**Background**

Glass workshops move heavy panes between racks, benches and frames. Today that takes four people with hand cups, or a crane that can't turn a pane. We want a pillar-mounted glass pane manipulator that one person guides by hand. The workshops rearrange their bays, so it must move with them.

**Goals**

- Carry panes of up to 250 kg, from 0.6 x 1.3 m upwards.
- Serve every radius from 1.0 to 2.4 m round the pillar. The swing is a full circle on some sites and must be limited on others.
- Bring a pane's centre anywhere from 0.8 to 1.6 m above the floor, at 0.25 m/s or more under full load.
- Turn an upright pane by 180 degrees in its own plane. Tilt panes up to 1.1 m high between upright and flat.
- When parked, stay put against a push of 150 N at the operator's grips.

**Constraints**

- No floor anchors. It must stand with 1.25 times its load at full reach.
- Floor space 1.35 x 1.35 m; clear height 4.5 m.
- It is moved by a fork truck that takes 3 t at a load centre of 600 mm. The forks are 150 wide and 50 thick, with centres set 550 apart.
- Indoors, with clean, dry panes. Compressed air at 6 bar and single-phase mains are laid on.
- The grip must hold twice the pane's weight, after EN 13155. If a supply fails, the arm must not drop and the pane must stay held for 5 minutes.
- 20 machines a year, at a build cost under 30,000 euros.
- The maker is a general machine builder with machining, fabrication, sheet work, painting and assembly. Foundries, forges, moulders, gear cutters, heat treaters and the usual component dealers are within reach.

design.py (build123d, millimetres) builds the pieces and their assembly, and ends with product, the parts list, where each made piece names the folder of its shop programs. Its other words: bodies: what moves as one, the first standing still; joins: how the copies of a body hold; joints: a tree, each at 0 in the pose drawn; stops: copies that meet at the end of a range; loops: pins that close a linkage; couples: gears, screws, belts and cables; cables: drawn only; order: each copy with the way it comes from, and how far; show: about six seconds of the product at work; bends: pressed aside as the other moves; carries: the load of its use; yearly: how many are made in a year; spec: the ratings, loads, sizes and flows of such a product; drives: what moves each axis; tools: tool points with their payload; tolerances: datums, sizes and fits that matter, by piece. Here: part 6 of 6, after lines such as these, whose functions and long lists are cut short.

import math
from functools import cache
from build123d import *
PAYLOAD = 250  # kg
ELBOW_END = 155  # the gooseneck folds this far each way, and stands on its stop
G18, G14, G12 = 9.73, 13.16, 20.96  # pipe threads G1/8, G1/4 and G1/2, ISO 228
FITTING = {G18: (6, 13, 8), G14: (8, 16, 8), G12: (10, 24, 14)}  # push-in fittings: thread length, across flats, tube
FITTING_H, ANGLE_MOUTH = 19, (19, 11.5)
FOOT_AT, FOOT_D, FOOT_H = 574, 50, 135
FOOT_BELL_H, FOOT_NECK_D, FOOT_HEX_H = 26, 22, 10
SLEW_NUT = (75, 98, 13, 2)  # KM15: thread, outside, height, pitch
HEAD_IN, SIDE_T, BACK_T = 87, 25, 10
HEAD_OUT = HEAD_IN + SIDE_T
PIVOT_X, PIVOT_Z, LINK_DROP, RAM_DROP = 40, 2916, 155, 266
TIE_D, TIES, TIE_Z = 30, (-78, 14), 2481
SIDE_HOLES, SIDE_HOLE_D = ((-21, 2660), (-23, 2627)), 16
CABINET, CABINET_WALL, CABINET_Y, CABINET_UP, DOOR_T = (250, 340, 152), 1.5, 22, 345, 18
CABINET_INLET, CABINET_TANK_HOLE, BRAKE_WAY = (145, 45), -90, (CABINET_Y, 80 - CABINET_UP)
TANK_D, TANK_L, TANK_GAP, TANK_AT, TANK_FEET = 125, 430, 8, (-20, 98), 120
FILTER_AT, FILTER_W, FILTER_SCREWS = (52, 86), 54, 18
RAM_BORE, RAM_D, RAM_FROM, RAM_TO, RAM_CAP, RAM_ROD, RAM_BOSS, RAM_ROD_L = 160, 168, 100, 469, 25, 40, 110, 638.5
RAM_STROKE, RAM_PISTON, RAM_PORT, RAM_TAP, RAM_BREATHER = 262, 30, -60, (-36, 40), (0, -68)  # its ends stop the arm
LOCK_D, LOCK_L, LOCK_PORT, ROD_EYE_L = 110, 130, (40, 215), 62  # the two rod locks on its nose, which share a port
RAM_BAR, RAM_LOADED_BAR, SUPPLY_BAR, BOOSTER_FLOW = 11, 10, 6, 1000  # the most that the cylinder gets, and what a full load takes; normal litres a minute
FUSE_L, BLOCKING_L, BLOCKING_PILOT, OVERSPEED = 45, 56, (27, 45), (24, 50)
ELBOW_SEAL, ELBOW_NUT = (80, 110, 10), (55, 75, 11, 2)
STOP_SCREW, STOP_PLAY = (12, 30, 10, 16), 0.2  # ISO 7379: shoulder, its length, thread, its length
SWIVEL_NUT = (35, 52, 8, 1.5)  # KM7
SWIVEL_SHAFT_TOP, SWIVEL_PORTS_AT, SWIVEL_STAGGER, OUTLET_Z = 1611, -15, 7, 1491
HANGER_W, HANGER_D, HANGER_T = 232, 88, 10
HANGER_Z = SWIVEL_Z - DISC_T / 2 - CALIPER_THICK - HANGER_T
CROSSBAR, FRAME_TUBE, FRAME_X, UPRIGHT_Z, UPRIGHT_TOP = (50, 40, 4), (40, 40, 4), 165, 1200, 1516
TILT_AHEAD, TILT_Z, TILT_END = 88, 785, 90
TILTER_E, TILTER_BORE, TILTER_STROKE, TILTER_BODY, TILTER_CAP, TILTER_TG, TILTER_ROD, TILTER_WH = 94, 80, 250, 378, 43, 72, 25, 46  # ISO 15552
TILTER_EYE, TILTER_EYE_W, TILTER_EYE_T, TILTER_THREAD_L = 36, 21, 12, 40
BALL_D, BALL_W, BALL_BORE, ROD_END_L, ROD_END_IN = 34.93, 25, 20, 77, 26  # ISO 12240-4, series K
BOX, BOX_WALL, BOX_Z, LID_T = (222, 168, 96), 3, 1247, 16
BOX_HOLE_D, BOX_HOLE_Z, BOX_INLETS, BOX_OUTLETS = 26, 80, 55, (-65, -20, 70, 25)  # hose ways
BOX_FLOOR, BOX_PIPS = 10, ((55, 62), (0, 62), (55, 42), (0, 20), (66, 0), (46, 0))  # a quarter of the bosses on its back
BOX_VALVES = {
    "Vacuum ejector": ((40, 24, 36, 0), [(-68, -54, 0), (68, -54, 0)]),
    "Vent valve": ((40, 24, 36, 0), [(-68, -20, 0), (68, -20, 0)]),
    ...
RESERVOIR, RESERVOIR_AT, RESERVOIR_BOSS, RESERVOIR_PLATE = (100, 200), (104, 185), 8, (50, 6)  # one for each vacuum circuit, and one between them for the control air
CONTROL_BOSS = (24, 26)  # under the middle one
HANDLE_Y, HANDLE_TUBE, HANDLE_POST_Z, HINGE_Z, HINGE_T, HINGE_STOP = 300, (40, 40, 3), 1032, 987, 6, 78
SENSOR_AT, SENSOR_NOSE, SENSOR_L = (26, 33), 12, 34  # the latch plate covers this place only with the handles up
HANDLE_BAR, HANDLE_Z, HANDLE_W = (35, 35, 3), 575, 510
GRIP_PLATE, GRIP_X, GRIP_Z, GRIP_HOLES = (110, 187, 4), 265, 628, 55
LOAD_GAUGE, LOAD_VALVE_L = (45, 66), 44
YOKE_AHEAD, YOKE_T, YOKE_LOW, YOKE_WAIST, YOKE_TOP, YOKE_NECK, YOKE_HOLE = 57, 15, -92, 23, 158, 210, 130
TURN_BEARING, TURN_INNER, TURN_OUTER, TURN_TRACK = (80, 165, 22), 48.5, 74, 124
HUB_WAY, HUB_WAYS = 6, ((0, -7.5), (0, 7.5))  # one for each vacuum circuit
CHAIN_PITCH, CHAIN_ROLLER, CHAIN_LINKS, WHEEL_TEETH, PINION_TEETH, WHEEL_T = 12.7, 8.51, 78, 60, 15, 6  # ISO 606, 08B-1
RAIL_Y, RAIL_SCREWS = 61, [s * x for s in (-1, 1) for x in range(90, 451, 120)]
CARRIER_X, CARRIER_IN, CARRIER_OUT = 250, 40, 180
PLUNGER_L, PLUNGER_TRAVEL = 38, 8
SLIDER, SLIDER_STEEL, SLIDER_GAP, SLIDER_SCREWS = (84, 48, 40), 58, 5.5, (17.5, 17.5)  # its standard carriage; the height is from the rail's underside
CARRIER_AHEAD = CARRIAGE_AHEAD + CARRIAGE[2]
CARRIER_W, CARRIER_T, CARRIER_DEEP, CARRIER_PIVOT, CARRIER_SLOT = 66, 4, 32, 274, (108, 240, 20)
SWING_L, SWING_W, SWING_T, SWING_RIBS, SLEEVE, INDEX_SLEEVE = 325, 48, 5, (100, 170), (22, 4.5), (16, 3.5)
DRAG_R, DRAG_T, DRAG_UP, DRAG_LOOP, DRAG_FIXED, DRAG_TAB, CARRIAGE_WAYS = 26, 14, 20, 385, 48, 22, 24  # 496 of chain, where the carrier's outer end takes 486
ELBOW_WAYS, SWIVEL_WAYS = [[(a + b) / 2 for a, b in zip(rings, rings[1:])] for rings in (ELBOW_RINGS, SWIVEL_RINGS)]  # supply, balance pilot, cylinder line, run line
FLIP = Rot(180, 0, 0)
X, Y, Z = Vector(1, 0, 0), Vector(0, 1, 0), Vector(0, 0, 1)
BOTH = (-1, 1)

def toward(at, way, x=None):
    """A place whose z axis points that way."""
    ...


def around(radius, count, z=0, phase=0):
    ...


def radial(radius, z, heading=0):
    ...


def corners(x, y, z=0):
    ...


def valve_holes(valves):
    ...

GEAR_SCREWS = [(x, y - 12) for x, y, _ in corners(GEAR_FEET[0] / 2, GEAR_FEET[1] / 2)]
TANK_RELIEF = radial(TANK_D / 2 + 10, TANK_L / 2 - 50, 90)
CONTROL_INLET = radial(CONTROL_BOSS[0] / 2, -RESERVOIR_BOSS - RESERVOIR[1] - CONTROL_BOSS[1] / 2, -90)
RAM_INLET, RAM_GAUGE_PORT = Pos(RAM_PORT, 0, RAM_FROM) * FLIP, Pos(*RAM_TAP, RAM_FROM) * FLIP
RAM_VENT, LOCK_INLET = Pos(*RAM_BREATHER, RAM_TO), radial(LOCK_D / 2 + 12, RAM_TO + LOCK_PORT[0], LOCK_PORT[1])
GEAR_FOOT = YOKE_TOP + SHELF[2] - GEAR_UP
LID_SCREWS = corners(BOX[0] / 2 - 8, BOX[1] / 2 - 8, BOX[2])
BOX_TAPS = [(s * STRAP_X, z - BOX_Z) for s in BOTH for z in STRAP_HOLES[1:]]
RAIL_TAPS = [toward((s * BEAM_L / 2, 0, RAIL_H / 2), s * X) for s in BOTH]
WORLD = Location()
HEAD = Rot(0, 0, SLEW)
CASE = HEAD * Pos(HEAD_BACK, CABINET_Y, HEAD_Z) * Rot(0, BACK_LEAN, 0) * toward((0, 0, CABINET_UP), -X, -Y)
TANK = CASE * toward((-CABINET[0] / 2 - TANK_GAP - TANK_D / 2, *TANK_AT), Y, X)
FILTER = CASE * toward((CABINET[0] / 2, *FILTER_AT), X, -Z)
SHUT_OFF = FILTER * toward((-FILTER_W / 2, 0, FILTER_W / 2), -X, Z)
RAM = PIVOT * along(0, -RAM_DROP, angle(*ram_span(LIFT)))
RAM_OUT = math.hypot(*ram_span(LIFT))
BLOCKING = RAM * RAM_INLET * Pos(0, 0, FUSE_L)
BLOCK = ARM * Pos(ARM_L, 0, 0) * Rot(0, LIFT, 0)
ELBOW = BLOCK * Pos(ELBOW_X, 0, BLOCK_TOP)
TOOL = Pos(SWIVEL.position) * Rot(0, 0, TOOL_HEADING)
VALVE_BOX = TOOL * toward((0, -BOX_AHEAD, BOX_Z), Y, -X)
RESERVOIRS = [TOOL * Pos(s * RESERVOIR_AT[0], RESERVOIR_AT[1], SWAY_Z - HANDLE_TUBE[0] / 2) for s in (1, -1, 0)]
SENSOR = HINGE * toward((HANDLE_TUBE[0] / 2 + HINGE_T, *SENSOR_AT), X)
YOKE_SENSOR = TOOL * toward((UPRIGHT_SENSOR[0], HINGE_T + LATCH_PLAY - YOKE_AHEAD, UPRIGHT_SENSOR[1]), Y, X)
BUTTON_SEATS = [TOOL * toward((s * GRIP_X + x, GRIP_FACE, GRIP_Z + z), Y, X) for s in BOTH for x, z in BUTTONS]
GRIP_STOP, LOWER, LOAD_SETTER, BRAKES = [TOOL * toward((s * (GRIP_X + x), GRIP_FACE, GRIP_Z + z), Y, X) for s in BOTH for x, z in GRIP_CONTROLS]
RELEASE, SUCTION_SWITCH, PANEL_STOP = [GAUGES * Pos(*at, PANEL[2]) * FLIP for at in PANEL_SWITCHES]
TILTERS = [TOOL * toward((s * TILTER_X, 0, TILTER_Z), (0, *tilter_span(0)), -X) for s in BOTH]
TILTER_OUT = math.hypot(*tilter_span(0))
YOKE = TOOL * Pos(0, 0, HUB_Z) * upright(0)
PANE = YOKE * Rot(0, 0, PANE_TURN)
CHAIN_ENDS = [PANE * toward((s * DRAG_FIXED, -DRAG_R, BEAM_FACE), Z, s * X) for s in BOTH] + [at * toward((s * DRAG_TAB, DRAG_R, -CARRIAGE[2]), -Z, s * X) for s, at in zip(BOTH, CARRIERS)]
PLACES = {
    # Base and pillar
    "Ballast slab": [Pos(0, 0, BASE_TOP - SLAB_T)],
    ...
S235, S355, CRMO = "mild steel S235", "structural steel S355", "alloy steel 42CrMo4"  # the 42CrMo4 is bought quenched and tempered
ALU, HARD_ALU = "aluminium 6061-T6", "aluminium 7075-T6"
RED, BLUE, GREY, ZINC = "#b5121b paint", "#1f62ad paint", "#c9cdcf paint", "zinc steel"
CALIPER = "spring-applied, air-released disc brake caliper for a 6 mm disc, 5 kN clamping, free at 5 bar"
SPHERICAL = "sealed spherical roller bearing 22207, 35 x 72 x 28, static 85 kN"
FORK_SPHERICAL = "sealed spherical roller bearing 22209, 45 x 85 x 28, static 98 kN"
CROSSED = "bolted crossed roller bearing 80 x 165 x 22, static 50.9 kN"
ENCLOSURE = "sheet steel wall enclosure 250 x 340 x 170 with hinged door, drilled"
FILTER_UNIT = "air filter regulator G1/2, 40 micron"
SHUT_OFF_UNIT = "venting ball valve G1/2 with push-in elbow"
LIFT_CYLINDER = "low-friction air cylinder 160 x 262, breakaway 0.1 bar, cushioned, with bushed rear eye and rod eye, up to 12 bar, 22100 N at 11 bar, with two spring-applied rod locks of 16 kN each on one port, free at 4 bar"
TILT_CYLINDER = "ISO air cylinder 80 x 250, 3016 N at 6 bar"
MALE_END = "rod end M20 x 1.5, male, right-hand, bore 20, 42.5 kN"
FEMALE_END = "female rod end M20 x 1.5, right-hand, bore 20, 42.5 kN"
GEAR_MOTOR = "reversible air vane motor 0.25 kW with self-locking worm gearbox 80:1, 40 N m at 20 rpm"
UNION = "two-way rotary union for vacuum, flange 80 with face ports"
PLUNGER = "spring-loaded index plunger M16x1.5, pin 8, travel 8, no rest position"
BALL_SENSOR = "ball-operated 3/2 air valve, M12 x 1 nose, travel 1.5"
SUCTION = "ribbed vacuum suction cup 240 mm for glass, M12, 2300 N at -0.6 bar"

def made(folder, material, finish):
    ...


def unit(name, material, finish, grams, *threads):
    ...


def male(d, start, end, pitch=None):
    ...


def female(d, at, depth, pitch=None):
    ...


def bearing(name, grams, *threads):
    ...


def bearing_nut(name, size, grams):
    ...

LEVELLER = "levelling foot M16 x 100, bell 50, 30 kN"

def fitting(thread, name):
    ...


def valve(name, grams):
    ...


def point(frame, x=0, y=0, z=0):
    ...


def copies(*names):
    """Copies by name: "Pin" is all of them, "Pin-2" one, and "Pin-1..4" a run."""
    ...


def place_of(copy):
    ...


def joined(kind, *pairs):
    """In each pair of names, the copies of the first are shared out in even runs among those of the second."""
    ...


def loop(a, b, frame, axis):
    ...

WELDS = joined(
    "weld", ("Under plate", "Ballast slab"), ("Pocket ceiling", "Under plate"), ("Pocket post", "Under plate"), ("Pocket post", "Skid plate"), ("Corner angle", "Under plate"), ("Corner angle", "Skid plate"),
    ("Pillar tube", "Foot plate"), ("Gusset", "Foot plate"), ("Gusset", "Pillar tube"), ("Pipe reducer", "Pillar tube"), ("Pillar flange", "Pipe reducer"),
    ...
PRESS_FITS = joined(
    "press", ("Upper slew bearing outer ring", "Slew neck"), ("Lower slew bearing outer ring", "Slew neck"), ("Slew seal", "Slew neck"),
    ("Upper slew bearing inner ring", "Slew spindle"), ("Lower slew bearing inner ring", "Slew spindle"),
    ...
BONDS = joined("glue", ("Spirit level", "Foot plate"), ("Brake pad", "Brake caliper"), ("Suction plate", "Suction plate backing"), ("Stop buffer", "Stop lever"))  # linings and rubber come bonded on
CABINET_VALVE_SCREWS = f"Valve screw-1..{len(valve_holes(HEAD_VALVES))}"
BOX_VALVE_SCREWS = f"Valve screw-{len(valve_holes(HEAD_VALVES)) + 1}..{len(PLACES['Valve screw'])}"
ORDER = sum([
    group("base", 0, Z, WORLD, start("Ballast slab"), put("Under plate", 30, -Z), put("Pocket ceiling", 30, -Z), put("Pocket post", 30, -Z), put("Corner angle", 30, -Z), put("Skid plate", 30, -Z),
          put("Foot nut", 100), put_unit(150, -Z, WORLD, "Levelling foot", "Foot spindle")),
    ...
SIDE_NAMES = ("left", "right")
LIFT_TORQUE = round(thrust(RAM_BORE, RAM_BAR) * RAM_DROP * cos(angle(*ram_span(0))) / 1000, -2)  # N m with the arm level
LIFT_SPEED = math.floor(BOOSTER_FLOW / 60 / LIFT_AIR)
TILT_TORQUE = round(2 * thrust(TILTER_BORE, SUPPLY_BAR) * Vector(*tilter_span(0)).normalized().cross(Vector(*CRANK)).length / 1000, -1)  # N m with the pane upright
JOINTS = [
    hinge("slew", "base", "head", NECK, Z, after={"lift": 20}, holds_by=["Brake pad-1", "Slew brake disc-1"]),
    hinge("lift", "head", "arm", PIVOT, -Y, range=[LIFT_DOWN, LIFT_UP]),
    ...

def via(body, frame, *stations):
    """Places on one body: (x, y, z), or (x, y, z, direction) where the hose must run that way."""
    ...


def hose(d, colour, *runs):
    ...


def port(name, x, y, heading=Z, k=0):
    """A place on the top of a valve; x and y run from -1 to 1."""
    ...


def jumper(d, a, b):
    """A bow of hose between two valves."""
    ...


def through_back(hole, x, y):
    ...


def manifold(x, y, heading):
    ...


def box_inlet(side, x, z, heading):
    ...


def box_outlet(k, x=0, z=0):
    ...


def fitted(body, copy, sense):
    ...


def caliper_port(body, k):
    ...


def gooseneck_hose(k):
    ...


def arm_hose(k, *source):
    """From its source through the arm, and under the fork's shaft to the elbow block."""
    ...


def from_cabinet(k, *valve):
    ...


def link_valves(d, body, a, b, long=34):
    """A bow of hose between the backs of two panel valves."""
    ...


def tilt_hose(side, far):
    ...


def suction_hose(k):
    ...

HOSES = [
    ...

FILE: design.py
    hose(14, "black", fitted("head", "Supply fitting-2", 1), via("head", HEAD, (-10, 0, TIE_Z - 5, Z - 0.8 * X), (-22, -6, TIE_Z + 30), (-22, -34, SIDE_HOLES[0][1] - 65, Z), (SIDE_HOLES[0][0], -HEAD_IN, SIDE_HOLES[0][1], -Y),
                                                                 (SIDE_HOLES[0][0], -HEAD_OUT, SIDE_HOLES[0][1], -Y), (-70, -162, 2668), (-175, -170, 2686), (-255, -155, 2730)), via("head", SHUT_OFF, (0, -26, 83, Y))),
    hose(14, "grey", via("head", FILTER, (FILTER_W / 2 + 18, 0, FILTER_W / 2, X)), via("head", CASE, (175, 88, -5), (185, 140, 15), (CABINET[0] / 2, *CABINET_INLET, -X), (60, 148, 95), (-8, 90, 118)),
         port("Air distributor", 1, 1, -Z)),
    hose(14, "blue", port("Air distributor", -1, 1), via("head", CASE, (-27, -50, 143)), port("Pressure booster", -0.85, -1, -Z)),
    hose(10, "black", via("head", TANK, (0, 0, TANK_L / 2 + 30, Z)), via("head", CASE, (-143, 275, TANK_AT[1], X), (CABINET_TANK_HOLE, 225, TANK_AT[1], -Y), (CABINET_TANK_HOLE, CABINET[1] / 2 - 5, TANK_AT[1], -Y), (-93, 112, 128)),
         port("Pressure booster", 0.6, 1, -Z)),
    jumper(12, port("Pressure booster", -0.5, 1), port("Volume booster", -1, 1, -Z)),
    jumper(4, port("Air distributor", -1, -1), port("Alarm valve", 1, -1, -Z)), jumper(4, port("Pressure booster", 0.95, -1), port("Alarm valve", -1, -1, -Z)),
    jumper(4, port("Pilot guard valve", -1, -1), port("Volume booster", -1, -1, -Z)), jumper(4, port("Air distributor", -1, -1, Z, 1), port("Pilot guard valve", 1, -1, -Z)),
    hose(12, "black", port("Volume booster", 1, -1), via("head", CASE, (58, -90, 105)), through_back(1, 5, 0), via("head", HEAD, (-40, 0, 2636)), via("lift barrel", BLOCKING, (0, 0, BLOCKING_L, -Z))),
    hose(4, "blue", port("Pilot guard valve", 1, 1), via("head", CASE, (90, -70, 115), (35, -100, 100)), through_back(1, -8, 8), via("head", HEAD, (-30, 22, 2640)), via("lift barrel", BLOCKING, (0, *BLOCKING_PILOT, -Z))),
    hose(6, "black", port("Air distributor", -1, 1, Z, 1), via("head", CASE, (85, -10, 125), (40, -105, 115)), through_back(1, -8, -8),
         via("head", CASE, (CABINET_Y, -150, -35), (CABINET_Y, BRAKE_WAY[1] + 35, -35), (*BRAKE_WAY, -4, Z)), via("head", HEAD, (-185, 50, 2490), (-232, 85, 2400)), caliper_port("head", 0)),
    hose(6, "black", port("Air distributor", 1, -1, Z, 1), via("head", CASE, (100, 0, 135), (45, -112, 128)), through_back(1, -13, 0), via("head", HEAD, (-30, 45, 2615)),
         via("lift barrel", RAM, (-66, -62, RAM_FROM - 20, Z), (-66, -62, RAM_TO, Z), (-30, -80, RAM_TO + 78)), via("lift barrel", RAM * RAM_VENT, (0, -8, OVERSPEED[1], -Z))),
    hose(6, "black", via("lift barrel", RAM * RAM_VENT, (-OVERSPEED[0] / 2, 0, LOCK_PORT[0], -X - Y), (-52, -12, LOCK_PORT[0] - 10)), via("lift barrel", RAM * LOCK_INLET, (0, 0, 0, -Z))),
    arm_hose(0, *from_cabinet(0, "Air distributor", 1, -1)), arm_hose(1, *from_cabinet(1, "Pilot guard valve", -1, 1)), arm_hose(3, *from_cabinet(2, "Air distributor", 1, 1, Z, 1)),
    arm_hose(2, fitted("lift barrel", "Port fitting-6", 1), via("lift barrel", RAM, (*RAM_TAP, 0, -Z)), via("head", HEAD, (-28, -42, 2690, Z), (-15, -25, 2820))),
    hose(8, "black", fitted("elbow", "Port fitting-5", 1), via("elbow", ELBOW, (0, -165, ELBOW_WAYS[-1], -Y), (0, -205, -62, Z)), caliper_port("elbow", 1)),
    *[gooseneck_hose(k) for k in range(4)],
    hose(8, "blue", fitted("hanger", "Collar fitting-1", 1), via("hanger", TOOL, (52, 70, OUTLET_Z - 45)), box_inlet(1, 3, -5, -Y), manifold(-0.6, 1, -Z)),
    hose(8, "blue", fitted("hanger", "Collar fitting-2", 1), via("hanger", TOOL, (-52, 70, OUTLET_Z - 45)), box_inlet(-1, 5, -5, -Y), port("Selector valve", -1, -1, -Z)),
    hose(8, "blue", fitted("hanger", "Collar fitting-3", 1), via("hanger", TOOL, (-72, -35, OUTLET_Z - 15), (-62, 30, OUTLET_Z - 25), (10, 58, HANGER_Z + 5)), box_inlet(1, -5, -5, -Y), port("Cylinder interlock", -1, -1, -Z)),
    hose(8, "black", fitted("hanger", "Collar fitting-4", 1), via("hanger", TOOL, (25, -78, OUTLET_Z - 25), (-70, -40, OUTLET_Z - 42), (-75, 45, HANGER_Z + 25)), box_inlet(-1, -4, -5, -Y), manifold(0.6, 1, -Z)),
    hose(6, "black", manifold(-0.4, 1, Z), box_inlet(1, 8, 2, Y), via("hanger", TOOL, (85, 62, HANGER_Z + 5), (142, 35, OUTLET_Z - 42)), caliper_port("hanger", 2)),
    *[tilt_hose(side, far) for side in BOTH for far in (0, 1)],
    jumper(4, manifold(-0.2, 1, Z), port("Release interlock", -1, 1, -Z)), jumper(4, manifold(-0.2, 0, Z), port("Release interlock", -1, -1, -Z)),
    jumper(4, port("Release interlock", 1, 1), port("Cylinder interlock", -1, 1, -Z)), jumper(4, port("Cylinder interlock", 1, 1), manifold(0, 0, -Z)), jumper(4, port("Cylinder interlock", 1, -1), manifold(0.2, 0, -Z)),
    jumper(4, port("Control guard valve", 1, 1), port("Balance regulator", -1, -1, -Z)), jumper(4, port("Balance regulator", 1, 1), port("Selector valve", -1, 1, -Z)), jumper(4, manifold(0.8, 0, Z), port("Selector valve", 1, 1, -Z)),
    jumper(4, port("Control guard valve", -1, 1), manifold(0.4, 0, -Z)), jumper(4, manifold(-0.5, 0, Z), port("Bleed valve", 1, 1, -Z)), jumper(4, port("Bleed valve", -1, -1), port("Control guard valve", 1, -1, -Z)),
    hose(8, "blue", manifold(0.4, -1, Z), box_outlet(3, 0, 7), via("frame", TOOL, (-14, 75, 1118)), fitted("frame", "Check valve-1", -1)),
    hose(6, "blue", via("frame", RESERVOIRS[2], (0, 0, -RESERVOIR_BOSS - RESERVOIR[1] - CONTROL_BOSS[1], -Z)), via("frame", TOOL, (-12, 130, 1075), (-25, 56, 1110)),
         via("frame", VALVE_BOX, (BOX_OUTLETS[3], -BOX[1] / 2, BOX_HOLE_Z - 8, Y), (70, -25, 76)), port("Control guard valve", -1, -1, -Z)),
    *[line for k, s in enumerate(BOTH) for line in (
        jumper(4, manifold(0.5 * s, -1, Z), port("Vacuum sensing valve", 0, -1, -Z, k)), jumper(4, port("Vacuum sensing valve", 0, 1, Z, k), port("Selector valve", 1, k - 1, -Z)),
        jumper(6, manifold(0.3 * s, -1, Z), port("Vacuum ejector", 0, 1, -Z, k)), jumper(4, manifold(0.7 * s, 0, Z), port("Vent valve", 0, -1, -Z, k)),
        jumper(6, port("Vacuum ejector", s, -1, Z, k), port("Vent valve", s, 1, -Z, k)),
        hose(6, "black", port("Vacuum ejector", -s, 1, Z, k), via("frame", VALVE_BOX, (BOX_OUTLETS[3] + 18 * s, -54, 84)), box_outlet(3, 7 * s), via("frame", TOOL, (-s * 70 - 8, 120, 1078)),
             via("frame", RESERVOIRS[k], (0, 0, -RESERVOIR_BOSS - RESERVOIR[1] - 12, Z))),
        *[jumper(4, port("Vent valve", -s, -1, Z, k), port("Vacuum sensing valve", s, 0, -Z, j)) for j in (0, 1)],
        hose(6, "black", port("Vent valve", -s, 1, Z, k), via("frame", VALVE_BOX, (BOX_OUTLETS[1] + 25 * s + 15, -38, 86)), box_outlet(1, 4 * s)),
        hose(4, "blue", port("Vent valve", s, -1, Z, k), via("frame", VALVE_BOX, (BOX_OUTLETS[2] - 12, -58, 92)), box_outlet(2, 0, 8 * s), via("frame", TOOL, (5 * s - 40, 120, 1062), (40 + 8 * s, 215, 1068), (95 + 20 * s, 256, 1125)),
             via("frame", PLACES["Vacuum gauge"][k], (0, 0, -7, Z))))],
    *[hose(8, "black", manifold(0.1 * s - 0.9, -1, Z), box_outlet(0, 5 * s, 3), via("frame", TOOL, (80 + 6 * s, 85, 1050), (94 + 10 * s, 220, 995)), via("yoke", PLACES["Air motor"][0], (-48, s * 14, 60, X))) for s in BOTH],  # with slack for a flat pane
    hose(20, "grey", box_outlet(1), via("frame", TOOL, (40, 55, 1020), (20, 110, 830)), via("yoke", YOKE, (0, 0, YOKE_AHEAD - 52, Z))),  # a conduit round the two vacuum hoses
    hose(6, "black", manifold(-0.6, -1, Z), box_outlet(0, 0, -6), via("frame", TOOL, (120, 20, 1090), (FRAME_X, -45, 1000), (FRAME_X, -52, 915, -Z)), via("frame", YOKE_SENSOR, (9, 0, SENSOR_L - 10, -X))),
    *[hose(10, "black", manifold(0.9 - 0.1 * s, -1, Z), box_outlet(2, -5.5 * s), via("frame", TOOL, (6 * s - 68, 110, 1040), (s * 8, HANDLE_Y - 80, HINGE_Z - 30)),
           via("handle", TOOL, (s * 8, HANDLE_Y - 24, HINGE_Z - 170, -Z), (s * 35, HANDLE_Y - 28, HANDLE_Z + 120), (s * 175, HANDLE_Y - 72, HANDLE_Z + 112)), via("handle", BUTTON_SEATS[1 + (s > 0)], (0, -6, -34, Z))) for s in BOTH],
    hose(8, "black", manifold(0.6, -1, Z), box_outlet(3), via("frame", TOOL, (-5, 105, 1065), (70, 210, 1085)), via("frame", SUCTION_SWITCH, (0, -6, -34, Z))),
    link_valves(4, "frame", RELEASE, SUCTION_SWITCH), link_valves(6, "frame", SUCTION_SWITCH, PANEL_STOP),
    hose(4, "blue", via("frame", PANEL_STOP, (8, 8, -34, -Z), (40, 4, -52)), via("frame", PLACES["Load gauge"][0], (0, 0, -7, Z))),
    hose(6, "black", via("frame", SENSOR, (0, 0, SENSOR_L, Z)), via("frame", TOOL, (92, HANDLE_Y - 5, HINGE_Z + 40), (72, HANDLE_Y - 55, HINGE_Z + 68)), via("frame", RELEASE, (-8, -8, -34, Z))),
    *[link_valves(4, "handle", *ends) for ends in (BUTTON_SEATS[:2], BUTTON_SEATS[2:], (BUTTON_SEATS[1], GRIP_STOP), (GRIP_STOP, LOWER), (LOAD_SETTER, BUTTON_SEATS[2], LOAD_VALVE_L), (LOAD_SETTER * Rot(0, 0, 90), BRAKES, LOAD_VALVE_L))],
    *[hose(HUB_WAY, "black", via("beam", tee, (s * ANGLE_MOUTH[0], 0, ANGLE_MOUTH[1], s * X)), via("beam", CHAIN_ENDS[s > 0], (8, 0, DRAG_UP + 3 * up, X)))
      for tee, up in zip(PLACES["Tee fitting"], BOTH) for s in BOTH],
    *[hose(DRAG_T, "black", via("beam", CHAIN_ENDS[k], (18, 0, DRAG_UP, X), (DRAG_LOOP - DRAG_FIXED, 0, DRAG_UP, X)),  # a drag chain with a hose of each circuit
           via(f"{name} carrier", CHAIN_ENDS[k + 2], (DRAG_LOOP + DRAG_R - CARRIER_X - DRAG_TAB, BOTH[k] * DRAG_R, DRAG_UP), (DRAG_LOOP - CARRIER_X - DRAG_TAB, 0, DRAG_UP, -X), (18, 0, DRAG_UP, -X)))
      for k, name in enumerate(SIDE_NAMES)],
    *[suction_hose(k) for k in range(4)],
]

ROTARY_FEEDS = [("Supply fitting-1", "Supply fitting-2", 9)] + [(a, b, 3) for ends in (("Port fitting", "Spindle fitting"), ("Angle fitting", "Collar fitting")) for a, b in zip(*map(copies, ends))]

product = {
    "name": "Pillar-mounted pneumatic glass pane manipulator",
    "yearly": 20,
    "pieces": {
        "Ballast slab": made("ballast_slab", S235, BLUE),
        "Under plate": made("under_plate", S235, BLUE),
        "Skid plate": made("skid_plate", S235, BLUE),
        "Pocket post": made("pocket_post", S235, BLUE),
        "Pocket ceiling": made("pocket_ceiling", S235, BLUE),

        "Corner angle": made("corner_angle", S235, BLUE),
        "Levelling foot": unit(LEVELLER, "stainless steel", "chrome", 200),
        "Foot spindle": unit(LEVELLER, "steel", "blackened steel", 130, male(16, 0, FOOT_H - FOOT_BELL_H - FOOT_HEX_H)),
        "Foot nut": {"bought": "ISO4032 M16"},
        "Foot plate": made("foot_plate", S355, BLUE),
        "Pillar tube": made("pillar_tube", S355, BLUE),
        "Gusset": made("gusset", S355, BLUE),
        "Pipe reducer": unit("butt weld reducer DIN 2616, 219.1 x 168.3 x 8", S355, BLUE, 5300),
        "Pillar flange": made("pillar_flange", S355, BLUE),
        "Pillar washer": {"bought": "ISO7089 M16"},
        "Pillar bolt": {"bought": "ISO4017 M16x45"},
        "Spirit level": unit("machine spirit level 70 mm", "acrylic", "#b8e070 plastic", 20),
        "Inlet fitting": unit("one-touch bulkhead air fitting G1/2 for 14 mm hose, 16 bar", "brass CW617N", "nickel", 60, male(G12, -FITTING[G12][0], 0)),
        "Supply fitting": fitting(G12, "G1/2"),
        "Slew neck": made("slew_neck", S355, RED),
        "Neck flange": made("neck_flange", S355, RED),
        "Neck ring": made("neck_ring", S355, RED),
        "Feed cup": made("feed_cup", ALU, "aluminium"),
        "Neck bolt": {"bought": "ISO4017 M12x65"},
        "Neck nut": {"bought": "ISO4032 M12"},
        "Upper slew bearing outer ring": bearing("taper roller bearing 30218, 90 x 160 x 32.5", 825),
        "Upper slew bearing inner ring": bearing("taper roller bearing 30218, 90 x 160 x 32.5", 1675),
        "Lower slew bearing outer ring": bearing("taper roller bearing 30216, 80 x 140 x 28.25", 528),
        "Lower slew bearing inner ring": bearing("taper roller bearing 30216, 80 x 140 x 28.25", 1072),
        "Slew seal": unit("shaft seal 110 x 160 x 12, NBR", "rubber NBR", "black rubber", 160),
        "Slew spindle": made("slew_spindle", CRMO, "steel"),
        "Slew tab washer": unit("tab washer DIN 5406, MB15", "steel", "steel", 36),
        "Slew nut": bearing_nut("KM15", SLEW_NUT, 260),
        "Tail O-ring": {"bought": "ORING 26x2.5"},
        "Slew brake disc": made("slew_brake_disc", S355, ZINC),
        "Slew disc screw": {"bought": "ISO10642 M6x16"},
        "Stop segment": made("stop_segment", S355, ZINC),
        "Segment screw, thread lock": {"bought": "ISO4017 M10x20"},
        "Dog packer": made("dog_packer", S355, ZINC),
        "Dog spacer": made("dog_spacer", S355, ZINC),
        "Stop dog": made("stop_dog", S355, ZINC),
        "Dog screw": {"bought": "ISO4017 M10x55"},
        "Brake caliper": unit(CALIPER, "aluminium", "aluminium", 1200),
        "Brake pad": unit(CALIPER, "friction lining", "dark grey plastic", 10),
        "Slew caliper screw": {"bought": "ISO4762 M8x95"},
        "Caliper screw": {"bought": "ISO4762 M8x95"},
        "Head deck": made("head_deck", S355, ZINC),
        "Deck screw": {"bought": "ISO4762 M16x50"},
        "Head sole": made("head_sole", S355, RED),
        "Head side": made("head_side", S355, RED),
        "Head back": made("head_back", S355, RED),
        "Head bolt": {"bought": "ISO4017 M16x45"},
        "Head tie": made("head_tie", S355, ZINC),
        "Tie bolt": {"bought": "ISO4017 M16x45"},
        "Bearing cover": made("bearing_cover", S355, ZINC),
        "Cover screw": {"bought": "ISO4762 M6x20", "finish": ZINC},
        "Pivot bearing outer ring": unit(SPHERICAL, "bearing steel 100Cr6", "blackened steel", 200),
        "Pivot bearing inner ring": bearing(SPHERICAL, 320),
        "Support ring": unit("support ring DIN 988, 35 x 45 x 2", "spring steel", "steel", 10),
        "Head shaft": made("head_shaft", CRMO, "steel"),
        "Cylinder pin": made("cylinder_pin", CRMO, ZINC),
        "Cylinder spacer": made("cylinder_spacer", S355, ZINC),
        "Slew striker": made("slew_striker", S355, "light grey paint"),
        "Striker bar": made("striker_bar", S355, "light grey paint"),
        "Striker screw, thread lock": {"bought": "ISO4017 M10x30"},
        "Striker buffer": unit("push-on polyurethane buffer cap for a 20 mm bar, 26 x 55", "TPU", "#b01820 plastic", 16),
        "Cabinet": unit(ENCLOSURE, "steel", GREY, 3200),
        "Cabinet door": unit(ENCLOSURE, "steel", GREY, 1200),
        "Valve plate": made("valve_plate", S235, ZINC),
        "Large grommet": unit("push-in rubber grommet for a 40 mm hole", "rubber EPDM", "black rubber", 4),
        "Small grommet": unit("push-in rubber grommet for a 16 mm hole", "rubber EPDM", "black rubber", 1),
        "Cabinet screw, thread lock": {"bought": "ISO4762 M8x16"},
        "Pressure booster": valve(f"pneumatic pressure booster 2:1, {BOOSTER_FLOW} l/min, G3/8, with its regulator", 3900),
        "Volume booster": valve("air volume booster, pilot to outlet 1:3, G1/2, 17 bar, relieving", 650),
        "Pilot guard valve": valve("pressure sequence valve 3/2, G1/8, open over 1.2 bar", 150),
        "Alarm valve": valve("pressure sequence valve 3/2, G1/8, 16 bar, open under 3 bar, with an air whistle of 5 l/min", 160),
        "Air distributor": valve("four-way air distributor block with push-in ports", 60),
        "Valve screw": {"bought": "ISO4762 M5x10"},
        "Air tank": unit("air tank 4.5 litres, 16 bar, with drain cock", "stainless steel 304", "polished stainless steel", 3100, *[female(8, toward((TANK_D / 2 + TANK_GAP, 0, s * TANK_FEET), X), 12) for s in BOTH], female(G14, TANK_RELIEF, 12)),
        "Relief valve": unit("safety relief valve G1/4, set to 13 bar", "brass CW617N", "brass", 50, male(G14, -8, 0)),
        "Tank screw, thread lock": {"bought": "ISO4017 M8x12"},
        "Filter regulator": unit(FILTER_UNIT, "aluminium", "light grey paint", 520, *[female(5, Pos(s * FILTER_SCREWS, 0, 0) * FLIP, 10) for s in BOTH], female(G12, toward((-FILTER_W / 2, 0, FILTER_W / 2), -X), 12), female(G18, Pos(0, 0, FILTER_W), 9)),
        "Regulator knob": unit(FILTER_UNIT, "acetal (POM)", "#1f8fe0 plastic", 30),
        "Filter screw, thread lock": {"bought": "ISO4762 M5x10"},
        "Pressure gauge": unit("air pressure gauge 50 mm, 0 to 10 bar, back entry G1/8", "steel", "light grey paint", 90, male(G18, -7, 0)),
        "Ball valve": unit(SHUT_OFF_UNIT, "brass CW617N", "nickel", 260, male(G12, -10, 0), female(5, toward((0, 26, 33), Y), 8)),
        "Ball valve lever": unit(SHUT_OFF_UNIT, "steel", "#1f8fe0 plastic", 30),
        "Lever screw": {"bought": "ISO4762 M5x12"},
        "Root cheek": made("root_cheek", S355, ZINC),
        "Root skin": made("root_skin", S355, ZINC),
        "Root end": made("root_end", S355, ZINC),
        "Root set screw": {"bought": "ISO4026 M8x25"},
        "Root bolt": {"bought": "ISO4017 M8x16"},
        "Arm flange": made("arm_flange", S355, RED),
        "Arm dowel": unit("hardened dowel pin ISO 8734, 12 m6 x 30", "hardened steel", "ground steel", 27),
        "Arm bolt": {"bought": "ISO4017 M16x35"},
        "Arm tube": made("arm_tube", S355, RED),
        "Fork web": made("fork_web", S355, RED),
        "Fork cheek": made("fork_cheek", S355, RED),
        "Fork rib": made("fork_rib", S355, RED),
        "Rod lug": made("rod_lug", S355, RED),
        "Rod pin": made("rod_pin", CRMO, ZINC),
        "Fork bearing outer ring": unit(FORK_SPHERICAL, "bearing steel 100Cr6", "blackened steel", 250),
        "Fork bearing inner ring": bearing(FORK_SPHERICAL, 410),
        "Fork support ring": unit("support ring DIN 988, 45 x 55 x 2", "spring steel", "steel", 12),
        "Fork shaft": made("fork_shaft", CRMO, "steel"),
        "Fork washer": unit("large washer DIN 440 M16, 17.5 x 56 x 5", "steel", ZINC, 87),
        "Fork screw, thread lock": {"bought": "ISO4017 M16x35"},
        "Link shaft": made("link_shaft", CRMO, "steel"),
        "Link washer": unit("large washer DIN 440 M12, 13.5 x 44 x 4", "steel", ZINC, 43),
        "End washer": unit("large washer ISO 7093 M12, 13 x 37 x 3", "steel", ZINC, 22),
        "End screw, thread lock": {"bought": "ISO4017 M12x25"},
        "Link eye": made("link_eye", S355, ZINC),
        "Eye set screw": {"bought": "ISO4026 M8x12"},
        "Link stud": made("link_stud", S355, ZINC),
        "Fine link stud": made("fine_link_stud", S355, ZINC),
        "Link nut": {"bought": "ISO4035 M24x2"},
        "Fine link nut": {"bought": "ISO4035 M24x1.5"},
        "Link rod": made("link_rod", S355, RED),
        "Lift cylinder barrel": unit(LIFT_CYLINDER, "aluminium", "anodised aluminium", 16500, female(G12, RAM_INLET, 14), female(G18, RAM_GAUGE_PORT, 10), female(G14, RAM_VENT, 12)),
        "Lift cylinder rod": unit(LIFT_CYLINDER, "chromed steel C45", "chrome", 9600),
        "Flow fuse": unit("self-closing air fuse G1/2, male to female, 16 bar, shuts at 1550 l/min at 10 bar, with a reset bleed", "brass CW617N", "nickel", 140, male(G12, -FITTING[G12][0], 0), female(G12, Pos(0, 0, FUSE_L), 14)),
        "Blocking valve": unit("air-piloted 2/2 blocking valve, full bore both ways, to screw into a G1/2 port, 16 bar", "brass CW617N", "nickel", 240, male(G12, -FITTING[G12][0], 0)),
        "Overspeed valve": unit("latching 5/2 air valve with a low-pressure pilot, trips at 20 mbar, with a G1/4 breather nozzle", "aluminium", "anodised aluminium", 70, male(G14, -FITTING[G14][0], 0)),
        "Elbow block": made("elbow_block", HARD_ALU, "aluminium"),
        "Upper elbow bearing outer ring": bearing("taper roller bearing 32014, 70 x 110 x 25", 270),
        "Upper elbow bearing inner ring": bearing("taper roller bearing 32014, 70 x 110 x 25", 570),
        "Elbow bearing outer ring": bearing("taper roller bearing 32012, 60 x 95 x 23", 190),
        "Elbow bearing inner ring": bearing("taper roller bearing 32012, 60 x 95 x 23", 400),
        "Elbow seal": unit("shaft seal 80 x 110 x 10, NBR", "rubber NBR", "black rubber", 70),
        "Elbow end cap": unit("sealing end cap 95 x 10, NBR on a steel core", "rubber NBR", "black rubber", 70),
        "Elbow spindle": made("elbow_spindle", CRMO, "steel"),
        "Elbow tab washer": unit("tab washer DIN 5406, MB11", "steel", "steel", 20),
        "Elbow nut": bearing_nut("KM11", ELBOW_NUT, 160),
        "Elbow O-ring": {"bought": "ORING 63x3"},
        "Spindle fitting": fitting(G14, "G1/4"),
        "Port fitting": fitting(G18, "R1/8, taper thread with sealant,"),
        "Angle fitting": fitting(G18, "R1/8, taper thread with sealant, swivel elbow with hexagon socket,"),
        "Collar fitting": fitting(G18, "R1/8, taper thread with sealant, round body with hexagon socket,"),
        "Elbow brake disc": made("elbow_brake_disc", S355, ZINC),
        "Spindle screw": {"bought": "ISO4762 M12x40"},
        "Stop sector": made("stop_sector", S355, ZINC),
        "Sector screw": {"bought": "ISO4762 M8x25"},
        "Stop lever": made("stop_lever", S355, ZINC),
        "Stop buffer": unit("polyurethane buffer pad 50 x 25 x 20, 95 Shore A", "TPU", "#b01820 plastic", 30),
        "Stop screw, thread lock": unit("shoulder screw 12 x 30, M10, ISO 7379, 12.9", "alloy steel 12.9", "blackened steel", 49, male(STOP_SCREW[2], -STOP_SCREW[3], -3)),
        "Caliper bracket": made("caliper_bracket", S235, ZINC),
        "Bracket screw, thread lock": {"bought": "ISO4017 M8x25"},
        "Gooseneck foot": made("gooseneck_foot", S355, RED),
        "Gooseneck stub": made("gooseneck_stub", S355, RED),
        "Gooseneck cap": made("gooseneck_cap", S355, RED),
        "Gooseneck leg": made("gooseneck_leg", S355, RED),
        "Gooseneck knee": made("gooseneck_knee", S355, RED),
        "Gooseneck haunch": made("gooseneck_haunch", S355, RED),
        "Stub cheek": made("stub_cheek", S355, RED),
        "Peak plate": made("peak_plate", S355, RED),
        "Drop cap": made("drop_cap", S355, RED),
        "Drop tube": made("drop_tube", S355, RED),
        "Gooseneck nose": made("gooseneck_nose", S355, RED),
        "Nose grommet": unit("push-in rubber grommet for a 24 mm hole", "rubber EPDM", "black rubber", 2),
        "Swivel housing": made("swivel_housing", ALU, "polished aluminium"),
        "Swivel screw": {"bought": "ISO4762 M8x20"},
        "Swivel bearing outer ring": bearing("taper roller bearing 32008, 40 x 68 x 19", 89),
        "Swivel bearing inner ring": bearing("taper roller bearing 32008, 40 x 68 x 19", 181),
        "Swivel brake disc": made("swivel_brake_disc", S355, ZINC),
        "Swivel disc screw": {"bought": "ISO10642 M5x12"},
        "Swivel shaft": made("swivel_shaft", CRMO, "steel"),
        "Swivel tab washer": unit("tab washer DIN 5406, MB7", "steel", "steel", 10),
        "Swivel nut": bearing_nut("KM7", SWIVEL_NUT, 53),
        "Swivel O-ring": {"bought": "ORING 36x2.5"},
        "Air plug": unit("pull-type expander plug for a drilled 10 mm hole, +0.12, 60 bar", "steel", ZINC, 6),
        "Hanger boss": made("hanger_boss", S355, RED),
        "Boss screw, thread lock": {"bought": "ISO4762 M10x25"},
        "Hanger plate": made("hanger_plate", S355, RED),
        "Hanger cheek": made("hanger_cheek", S355, RED),
        "Sway buffer": unit("rubber stop buffer 40 x 35, stud M8", "rubber NR", "black rubber", 75, male(8, 0, HANGER_T - 1)),
        "Sway pin": made("sway_pin", CRMO, ZINC),
        "Small end washer": unit("large washer ISO 7093 M8, 8.4 x 24 x 2", "steel", ZINC, 6),
        "Small end screw, thread lock": {"bought": "ISO4017 M8x16"},
        "Frame crossbar": made("frame_crossbar", S355, RED),
        "Sway bush": made("sway_bush", S355, RED),
        "Frame upright": made("frame_upright", S355, RED),
        "Frame strut": made("frame_strut", S355, RED),
        "Frame leg": made("frame_leg", S355, RED),
        "Leg foot": made("leg_foot", S355, RED),
        "Sensor lug": made("sensor_lug", S355, RED),
        "Upright sensing valve": unit(BALL_SENSOR, "brass CW617N", "nickel", 55, male(SENSOR_NOSE, -HINGE_T, 0, 1)),
        "Cylinder stud": made("cylinder_stud", S355, RED),
        "Tube plug": unit("square tube plug 40 x 40 x 4", "LDPE", "black plastic", 8),
        "Tilt rod end": unit(MALE_END, "zinc steel", ZINC, 246, male(20, -ROD_END_L - 1, -31, 1.5)),
        "Tilt rod end ball": unit(MALE_END, "bearing steel", "chrome", 94),
        "Rod end nut": {"bought": "ISO4035 M20x1.5"},
        "Valve box": unit("die-cast enclosure 222 x 168 x 112, drilled", "aluminium", GREY, 1700, *[female(5, Pos(0, 0, BOX_FLOOR) * at, 7) for at in valve_holes(BOX_VALVES)], *[female(6, Pos(at) * FLIP, 9) for at in BOX_TAPS], *[female(5, Pos(at), 14) for at in LID_SCREWS]),
        "Box grommet": unit("push-in rubber grommet for a 26 mm hole", "rubber EPDM", "black rubber", 2),
        "Box lid": unit("lid for die-cast enclosure 222 x 168", "aluminium", GREY, 400),
        "Lid screw": {"bought": "ISO4762 M5x25"},
        "Vacuum ejector": valve("air-driven vacuum ejector to -0.85 bar, with filter, check valve and whistle set to -0.7 bar", 130),
        "Vent valve": valve("air-piloted 3/2 vacuum valve G1/8, spring return", 90),
        "Valve manifold": valve("air-piloted valve manifold G1/8: two 5/3 valves, one bistable 5/2 valve, a shuttle valve and tees", 640),
        "Release interlock": valve("pressure sequence valve 3/2, G1/8, open under 1.7 bar", 90),
        "Cylinder interlock": valve("pressure sequence valve 3/2, G1/8, 16 bar, open under 5 bar", 90),
        "Control guard valve": valve("pressure sequence valve 5/2, G1/8, 16 bar, switches at 4.5 bar", 100),
        "Bleed valve": valve("adjustable relief valve G1/8, set to 4.5 bar, with a 1 mm exhaust throttle", 60),
        "Balance regulator": valve("miniature precision air regulator 0.1 to 8 bar, relieving", 110),
        "Selector valve": valve("air-piloted bistable 3/2 valve G1/8", 90),
        "Vacuum sensing valve": valve("vacuum-piloted 3/2 air valve for two circuits, adjustable from -0.1 to -0.8 bar", 120),
        "Box strap": made("box_strap", S235, ZINC),
        "Strap screw": {"bought": "ISO4762 M6x12"},
        "Rivet nut": unit("blind rivet nut M6, flat head, sheet 3-5.5, steel", ZINC, ZINC, 4.7, female(6, Pos(0, 0, -10), 6.5)),
        "Box screw": {"bought": "ISO4762 M6x25"},
        "Handle arm": made("handle_arm", S355, RED),
        "Handle bridge": made("handle_bridge", S355, RED),
        "Handle post": made("handle_post", S355, RED),
        "Reservoir plate": made("reservoir_plate", S355, RED),
        "Vacuum reservoir": unit("vacuum reservoir 1.3 litres, with M8 boss and push-in port", "stainless steel 304", "stainless steel", 620, female(8, WORLD, 12)),
        "Control reservoir": unit("air reservoir 1.3 litres, 10 bar, with M8 boss, G1/8 inlet and push-in outlet", "stainless steel 304", "stainless steel", 690, female(8, WORLD, 12), female(G18, CONTROL_INLET, 9)),
        "Check valve": unit("push-in check valve R1/8 for 8 mm hose, free toward the thread, 10 bar", "brass CW617N", "nickel", 16, male(G18, -FITTING[G18][0], 0)),
        "Reservoir screw, thread lock": {"bought": "ISO4017 M8x16"},
        "Hinge cheek": made("hinge_cheek", S355, RED),
        "Hinge stop pin": {"bought": "ISO2338 8x50"},
        "Thrust washer": unit("friction washer 13 x 40 x 1, friction 0.4", "friction lining", "dark grey plastic", 2),
        "Hinge bolt": {"bought": "ISO4017 M12x80"},
        "Hinge disc spring": unit("disc spring DIN 2093 A 25, 25 x 12.2 x 1.5, 2930 N", "spring steel", "blackened steel", 4.4),
        "Hinge nut": {"bought": "ISO7040 M12"},
        "Handle sensing valve": unit(BALL_SENSOR, "brass CW617N", "nickel", 55, male(SENSOR_NOSE, -HINGE_T, 0, 1)),
        "Gauge panel": made("gauge_panel", S355, RED),
        "Vacuum gauge": unit("vacuum gauge 50 mm, -1 to 0 bar, back entry G1/8", "steel", "black paint", 90, male(G18, -7, 0)),
        "Load gauge": unit("air pressure gauge 50 mm, 0 to 16 bar, back entry G1/8", "steel", "black paint", 90, male(G18, -7, 0)),
        "Load regulator": unit("precision air regulator for a panel, 1.55 to 3.65 bar, relieving", "aluminium", "anodised aluminium", 110, female(22, WORLD, 12, 1)),
        "Load knob": unit("setting knob 22 mm for a panel air regulator", "acetal (POM)", "#1f8fe0 plastic", 30, male(22, -14, 0, 1)),
        "Handle stem": made("handle_stem", S355, RED),
        "Latch plate": made("latch_plate", S355, RED),
        "Handle bar": made("handle_bar", S355, RED),
        "Grip plate": made("grip_plate", S355, RED),
        "Grip": unit("bow handle 132 x 62, M6 inserts", "PA6", "black plastic", 110, *[female(6, Pos(0, s * GRIP_HOLES) * FLIP, 14) for s in BOTH]),
        "Grip screw": {"bought": "ISO4762 M6x16"},
        "Push button": unit("push button head 22 mm for a pneumatic panel valve", "PA6", "black plastic", 20, male(22, -14, 0, 1)),
        "Selector head": unit("latching selector head 22 mm for a pneumatic panel valve", "PA6", "black plastic", 22, male(22, -14, 0, 1)),
        "Stop head": unit("latching mushroom head 40 mm for a pneumatic panel valve", "PA6", "red plastic", 35, male(22, -14, 0, 1)),
        "Panel valve": unit("pneumatic 3/2 panel valve, 12 bar, 4 mm push-in ports", "acetal (POM)", "#1f8fe0 plastic", 35, female(22, WORLD, 12, 1)),
        "Suction valve": unit("pneumatic 5/2 panel valve, 4 mm push-in ports", "acetal (POM)", "#1f8fe0 plastic", 40, female(22, WORLD, 12, 1)),
        "Swivel eye": unit("swivel flange for ISO 15552 air cylinder 80, bore 16", "aluminium", "aluminium", 420),
        "Eye screw": {"bought": "ISO4762 M10x25"},
        "Tilt cylinder barrel": unit(TILT_CYLINDER, "aluminium", "anodised aluminium", 3250, *[female(10, Pos(at) * FLIP, 16) for at in corners(TILTER_TG / 2, TILTER_TG / 2)]),
        "Tilt cylinder rod": unit(TILT_CYLINDER, "chromed steel C45", "chrome", 1720, male(20, 0, TILTER_THREAD_L, 1.5)),
        "Crank rod end": unit(FEMALE_END, "zinc steel", ZINC, 290, female(20, Pos(0, 0, -ROD_END_L) * FLIP, 33, 1.5)),
        "Crank rod end ball": unit(FEMALE_END, "bearing steel", "chrome", 94),
        "Tilt crank": made("tilt_crank", S355, RED),
        "Yoke plate": made("yoke_plate", S355, RED),
        "Yoke tie": made("yoke_tie", S355, RED),
        "Gearbox shelf": made("gearbox_shelf", S355, RED),
        "Tilt pin": made("tilt_pin", CRMO, ZINC),
        "Tilt spacer": made("tilt_spacer", S355, ZINC),
        "Worm gearbox": unit(GEAR_MOTOR, "aluminium", "#1c2f9c paint", 2100, *[female(8, toward((x, GEAR_FOOT, y), -Y), 14) for x, y in GEAR_SCREWS]),
        "Air motor": unit(GEAR_MOTOR, "cast iron", "white paint", 2600),
        "Output shaft": unit(GEAR_MOTOR, "steel C45", "steel", 280),
        "Gearbox screw": {"bought": "ISO4762 M8x20"},
        "Drive sprocket": unit("finish-bored chain pinion 08B-1, 15 teeth, hub 44, bore 20 with keyway and one set screw", "steel C45", "blackened steel", 310, female(6, radial(22, -16, 180), 12)),
        "Sprocket set screw": {"bought": "ISO4026 M6x10"},
        "Roller chain": unit("roller chain 08B-1, simplex, 78 pitches", "steel", "blackened steel", 690),
        "Pane bearing outer ring": bearing(CROSSED, 1479),
        "Pane bearing inner ring": bearing(CROSSED, 1121, *[female(5, at, TURN_BEARING[2]) for at in around(TURN_INNER, 10, TURN_BEARING[2])]),
        "Outer ring screw": {"bought": "ISO4762 M5x25"},
        "Inner ring screw": {"bought": "ISO4762 M5x25"},
        "Pane hub": made("pane_hub", HARD_ALU, "black anodised aluminium"),
        "Chain wheel": made("chain_wheel", S355, RED),
        "Vacuum union stator": unit(UNION, "aluminium", "aluminium", 260),
        "Vacuum union rotor": unit(UNION, "stainless steel 304", "steel", 500),
        "Union O-ring": {"bought": "ORING 10x1.5"},
        "Rotor screw, thread lock": {"bought": "ISO4762 M6x20"},
        "Tee fitting": unit("one-touch swivel tee R1/8, taper thread with sealant, with hexagon socket, for two 6 mm vacuum hoses", "brass CW617N", "nickel", 18, male(G18, -FITTING[G18][0], 0)),
        "Union screw": {"bought": "ISO4762 M6x16"},
        "Beam plate": made("beam_plate", S355, RED),
        "Beam stiffener": made("beam_stiffener", S355, RED),
        "Beam screw": {"bought": "ISO4762 M10x30"},
        "Guide rail": unit("profile rail 25, 964 long, tapped from below and at both ends", "bearing steel", "ground steel", 3100, *[female(6, Pos(x, 0) * FLIP, 12) for x in RAIL_SCREWS], *[female(8, at, 16) for at in RAIL_TAPS]),
        "Rail screw": {"bought": "ISO4762 M6x20"},
        "Rail washer": unit("repair washer 8.4 x 30 x 1.5", "steel", ZINC, 8),
        "Rail end screw": {"bought": "ISO4017 M8x16"},
        "Index strip": made("index_strip", "stainless steel 304", "stainless steel"),
        "Strip screw": {"bought": "ISO4762 M6x16"},
        "Chain bracket": unit("end bracket for a drag chain 14 x 14", "PA6", "black plastic", 5),
        "Bracket foot screw": {"bought": "ISO4762 M5x10"},
        "Rail block": unit("ball carriage for profile rail 25, standard, 26.5 kN", "bearing steel", "ground steel", 510, *[female(6, Pos(at), 8) for at in corners(*SLIDER_SCREWS, SLIDER[2])]),
        "Carriage plate": made("carriage_plate", S355, RED),
        "Carriage screw": {"bought": "ISO4762 M6x16"},
        "Index plunger body": unit(PLUNGER, "zinc steel", ZINC, 35, male(16, -PLUNGER_L, -1, 1.5)),
        "Plunger nut": {"bought": "ISO4035 M16x1.5"},
        "Index plunger pin": unit(PLUNGER, "steel pin with a PA6 knob", "black", 35),
        "Carrier back": made("carrier_back", S355, ZINC),
        "Carrier side": made("carrier_side", S355, ZINC),
        "Pivot sleeve": made("pivot_sleeve", S355, ZINC),
        "Carrier front": made("carrier_front", S355, ZINC),
        "Swing plate": made("swing_plate", S355, RED),
        "Swing rib": made("swing_rib", S355, RED),
        "Rib grommet": unit("push-in rubber grommet for a 12 mm hole", "rubber EPDM", "black rubber", 0.5),
        "Stem sleeve": made("stem_sleeve", S355, RED),
        "Index sleeve": made("index_sleeve", S355, RED),
        "Pivot washer": {"bought": "ISO7089 M12", "finish": "blackened steel"},
        "Pivot screw": {"bought": "ISO4762 M12x60", "finish": "blackened steel"},
        "Pivot nut": {"bought": "ISO7040 M12"},
        "Index washer": unit("large washer ISO 7093 M8, 8.4 x 24 x 2, black", "steel", "blackened steel", 6),
        "Index screw": {"bought": "ISO4762 M8x55", "finish": "blackened steel"},
        "Index nut": {"bought": "ISO7040 M8"},
        "Suction plate backing": unit(SUCTION, "aluminium", RED, 680, female(12, FLIP, 15)),
        "Suction plate": unit(SUCTION, "rubber EPDM", "#b4b8b0 rubber", 520),
        "Stem screw": {"bought": "ISO4762 M12x55"},
    },
    "bodies": {
        "base": copies("Ballast slab"),
        "head": copies("Supply fitting-2", "Upper slew bearing inner ring", "Lower slew bearing inner ring", "Slew spindle", "Slew tab washer", "Slew nut", "Tail O-ring", "Brake caliper-1",
            "Brake pad-1..2", "Slew caliper screw", "Head deck", "Deck screw", "Head sole", "Head side", "Head back", "Head bolt", "Head tie", "Tie bolt",
            "Bearing cover", "Cover screw", "Pivot bearing outer ring-1..4", "Cylinder pin", "Cylinder spacer", "Slew striker", "Striker bar", "Striker screw, thread lock",
            "Striker buffer", "Cabinet", "Cabinet door", "Valve plate", "Large grommet", "Small grommet", "Cabinet screw, thread lock", "Pressure booster",
            "Volume booster", "Pilot guard valve", "Alarm valve", "Air distributor", CABINET_VALVE_SCREWS, "Air tank", "Relief valve",
            "Tank screw, thread lock", "Filter regulator", "Regulator knob", "Filter screw, thread lock", "Pressure gauge", "Ball valve", "Ball valve lever",
            "Lever screw"),
        "elbow": copies("Brake caliper-2", "Brake pad-3..4", "Caliper screw-1..2", "Pivot bearing outer ring-5..6", "Fork bearing outer ring", "Elbow block",
            "Upper elbow bearing outer ring", "Elbow bearing outer ring", "Elbow seal", "Elbow end cap", "Port fitting-1..5", "Stop lever", "Stop buffer", "Stop screw, thread lock", "Caliper bracket",
            "Bracket screw, thread lock"),
        "hanger": copies("Brake caliper-3", "Brake pad-5..6", "Caliper screw-3..4", "Collar fitting", "Swivel bearing inner ring", "Swivel shaft", "Swivel tab washer", "Swivel nut",
            "Swivel O-ring", "Air plug", "Hanger boss", "Boss screw, thread lock", "Hanger plate", "Hanger cheek", "Sway buffer", "Sway pin",
            "Small end washer-3", "Small end screw, thread lock-3"),
        "arm": copies("Pivot bearing inner ring-1..2", "Support ring-1..2", "Head shaft-1", "Root cheek", "Root skin", "Root end", "Root set screw", "Root bolt", "Arm flange",
            "Arm dowel", "Arm bolt", "Arm tube", "Fork web", "Fork cheek", "Fork rib", "Rod lug", "Rod pin", "Fork bearing inner ring", "Fork support ring", "Fork shaft",
            "Fork washer", "Fork screw, thread lock", "End washer-1", "End screw, thread lock-3"),
        "links": copies("Pivot bearing inner ring-3..6", "Support ring-3..6", "Head shaft-2", "Link shaft", "Link washer", "End screw, thread lock-1..2", "Link eye",
            "Eye set screw", "Link stud", "Fine link stud", "Link nut", "Fine link nut", "Link rod"),
        "frame": copies(BOX_VALVE_SCREWS, "Small end washer-1..2", "Small end screw, thread lock-1..2", "Frame crossbar", "Sway bush", "Frame upright", "Frame strut",
            "Frame leg", "Leg foot", "Sensor lug", "Upright sensing valve", "Cylinder stud", "Tube plug", "Tilt rod end", "Rod end nut-1..2", "Valve box", "Box grommet", "Box lid", "Lid screw",
            *BOX_VALVES, "Reservoir plate", "Vacuum reservoir", "Control reservoir", "Check valve", "Reservoir screw, thread lock", "Box strap", "Strap screw", "Rivet nut", "Box screw", "Handle arm",
            "Handle bridge", "Handle post", "Hinge cheek", "Hinge stop pin", "Thrust washer", "Hinge bolt", "Hinge disc spring", "Hinge nut", "Handle sensing valve", "Gauge panel",
            "Vacuum gauge", "Load gauge", "Push button-6", "Selector head-2", "Stop head-2", "Panel valve-8..9", "Suction valve", "Index plunger body-3", "Plunger nut-3"),
        "yoke": copies("End washer-2..5", "End screw, thread lock-4..7", "Tilt rod end ball", "Crank rod end ball", "Tilt crank", "Yoke plate", "Yoke tie", "Gearbox shelf",
            "Tilt pin", "Tilt spacer", "Worm gearbox", "Air motor", "Gearbox screw", "Roller chain", "Pane bearing outer ring", "Outer ring screw",
            "Vacuum union stator", "Union screw"),
        "lift barrel": copies("Lift cylinder barrel", "Flow fuse", "Blocking valve", "Overspeed valve", "Port fitting-6"),
        "lift rod": copies("Lift cylinder rod"),
        "gooseneck": copies("Upper elbow bearing inner ring", "Elbow bearing inner ring", "Elbow spindle", "Elbow tab washer", "Elbow nut", "Elbow O-ring", "Spindle fitting", "Angle fitting", "Elbow brake disc", "Spindle screw",
            "Stop sector", "Sector screw", "Gooseneck foot", "Gooseneck stub", "Gooseneck cap", "Gooseneck leg", "Gooseneck knee", "Gooseneck haunch", "Stub cheek", "Peak plate", "Drop cap", "Drop tube",
            "Gooseneck nose", "Nose grommet", "Swivel housing", "Swivel screw", "Swivel bearing outer ring", "Swivel brake disc", "Swivel disc screw"),
        "left rod": copies("Rod end nut-3", "Tilt cylinder rod-1", "Crank rod end-1"),
        "right rod": copies("Rod end nut-4", "Tilt cylinder rod-2", "Crank rod end-2"),
        "handle": copies("Handle stem", "Latch plate", "Handle bar", "Grip plate", "Grip", "Grip screw", "Push button-1..5", "Selector head-1", "Stop head-1", "Load knob", "Panel valve-1..7", "Load regulator"),
        "left barrel": copies("Swivel eye-1", "Eye screw-1..4", "Tilt cylinder barrel-1"),
        "right barrel": copies("Swivel eye-2", "Eye screw-5..8", "Tilt cylinder barrel-2"),
        "pinion": copies("Output shaft", "Drive sprocket", "Sprocket set screw"),
        "beam": copies("Pane bearing inner ring", "Inner ring screw", "Pane hub", "Chain wheel", "Vacuum union rotor", "Union O-ring", "Rotor screw, thread lock", "Tee fitting", "Beam plate", "Beam stiffener", "Beam screw",
            "Guide rail", "Rail screw", "Rail washer", "Rail end screw", "Index strip", "Strip screw", "Chain bracket-1..2", "Bracket foot screw-1..2"),
        "left carrier": copies("Chain bracket-3", "Bracket foot screw-3", "Rail block-1..2", "Carriage plate-1", "Carriage screw-1..8", "Index plunger body-1", "Plunger nut-1",
            "Carrier back-1", "Carrier side-1..2", "Pivot sleeve-1..2", "Carrier front-1", "Swing plate-1..4", "Swing rib-1..4", "Rib grommet-1..4",
            "Stem sleeve-1..2", "Index sleeve-1..2", "Pivot washer-1..2", "Pivot screw-1..2", "Pivot nut-1..2", "Index washer-1..2", "Index screw-1..2", "Index nut-1..2",
            "Suction plate backing-1..2", "Suction plate-1..2", "Stem screw-1..2"),
        "right carrier": copies("Chain bracket-4", "Bracket foot screw-4", "Rail block-3..4", "Carriage plate-2", "Carriage screw-9..16", "Index plunger body-2", "Plunger nut-2",
            "Carrier back-2", "Carrier side-3..4", "Pivot sleeve-3..4", "Carrier front-2", "Swing plate-5..8", "Swing rib-5..8", "Rib grommet-5..8",
            "Stem sleeve-3..4", "Index sleeve-3..4", "Pivot washer-3..4", "Pivot screw-3..4", "Pivot nut-3..4", "Index washer-3..4", "Index screw-3..4", "Index nut-3..4",
            "Suction plate backing-3..4", "Suction plate-3..4", "Stem screw-3..4"),
        "left plunger": copies("Index plunger pin-1"),
        "right plunger": copies("Index plunger pin-2"),
        "handle plunger": copies("Index plunger pin-3"),
    },
    "joins": WELDS + PRESS_FITS + BONDS + joined("crimp", ("Rivet nut", "Frame crossbar")),
    "joints": JOINTS,
    "loops": [loop("links", "elbow", BLOCK * Pos(0, 0, -LINK_DROP), Y), loop("lift rod", "arm", RAM * Pos(0, 0, RAM_OUT), Y),
              *[loop(f"{side} rod", "yoke", at * Pos(0, 0, TILTER_OUT), X) for side, at in zip(SIDE_NAMES, TILTERS)]],
    "couples": [{"follows": "pinion", "drive": "turn", "between": ["Drive sprocket-1", "Chain wheel-1"], "belt": "Roller chain-1"}],
    "stops": [{"joint": "elbow", "at": at, "between": ["Stop sector-1", "Stop lever-1"]} for at in (0, 2 * ELBOW_END)]
             + [{"joint": "handle", "at": at, "between": ["Handle stem-1", f"Hinge stop pin-{k}"]} for k, at in ((1, 0), (2, 90))],

    "bends": [[buffer, "Frame crossbar-1"] for buffer in copies("Sway buffer")],
    "drives": [
        # The rod locks and the blocking valve are the brake. The booster keeps up this speed under full load
        {"joint": "lift", "by": ["Lift cylinder barrel-1", "Lift cylinder rod-1"], "rated": LIFT_TORQUE, "peak": LIFT_TORQUE, "speed": LIFT_SPEED, "brake": True},
        # Both cylinders together, held by their piloted check valves; with the pane flat they give 440 N m against 200
        {"joint": "tilt", "by": ["Tilt cylinder barrel-1", "Tilt cylinder rod-1"], "rated": TILT_TORQUE, "peak": TILT_TORQUE, "speed": 15, "brake": True},
        # The chain runs open, and only while a button on the grip is held. The self-locking worm is the brake
        {"joint": "turn", "by": ["Worm gearbox-1", "Output shaft-1"], "rated": 40 * WHEEL_TEETH / PINION_TEETH, "peak": 60 * WHEEL_TEETH / PINION_TEETH, "speed": 120 * PINION_TEETH / WHEEL_TEETH, "brake": True},
    ],
    "tools": [{"on": "Beam plate-1", "at": point(PANE, 0, 0, CARRIER_AHEAD + CARRIER_DEEP + SWING_T + 30), "payload_kg": PAYLOAD}],
    "tolerances": {"together": [["Root end", "Arm flange"]]},
    "cables": HOSES,
    "order": ORDER,
    "show": [{"move": dict(zip(("slew", "lift", "elbow", "swivel", "turn", "handle plunger", "handle", "tilt"), pose)) | {"sway": 0}, "seconds": 1.5}
             for pose in [(0, 25, 85, -60, 0, PLUNGER_TRAVEL, 0, 0), (-45, 35, 100, -60, 180, PLUNGER_TRAVEL, 90, 0), (-45, 45, 100, -100, 180, 0, 90, TILT_END), (-80, 0, 130, -100, 180, 0, 90, TILT_END)]],
    "carries": [{"on": copies("Suction plate"), "newtons": round(9.81 * PAYLOAD)}],
    "spec": {
        "grams": 2585000,
        "flows": [{"of": "air", "bar": SUPPLY_BAR, "in": point(place_of(a), 0, 0, 2), "out": point(place_of(b), 0, 0, 2), "bore": bore} for a, b, bore in ROTARY_FEEDS],
    },
}
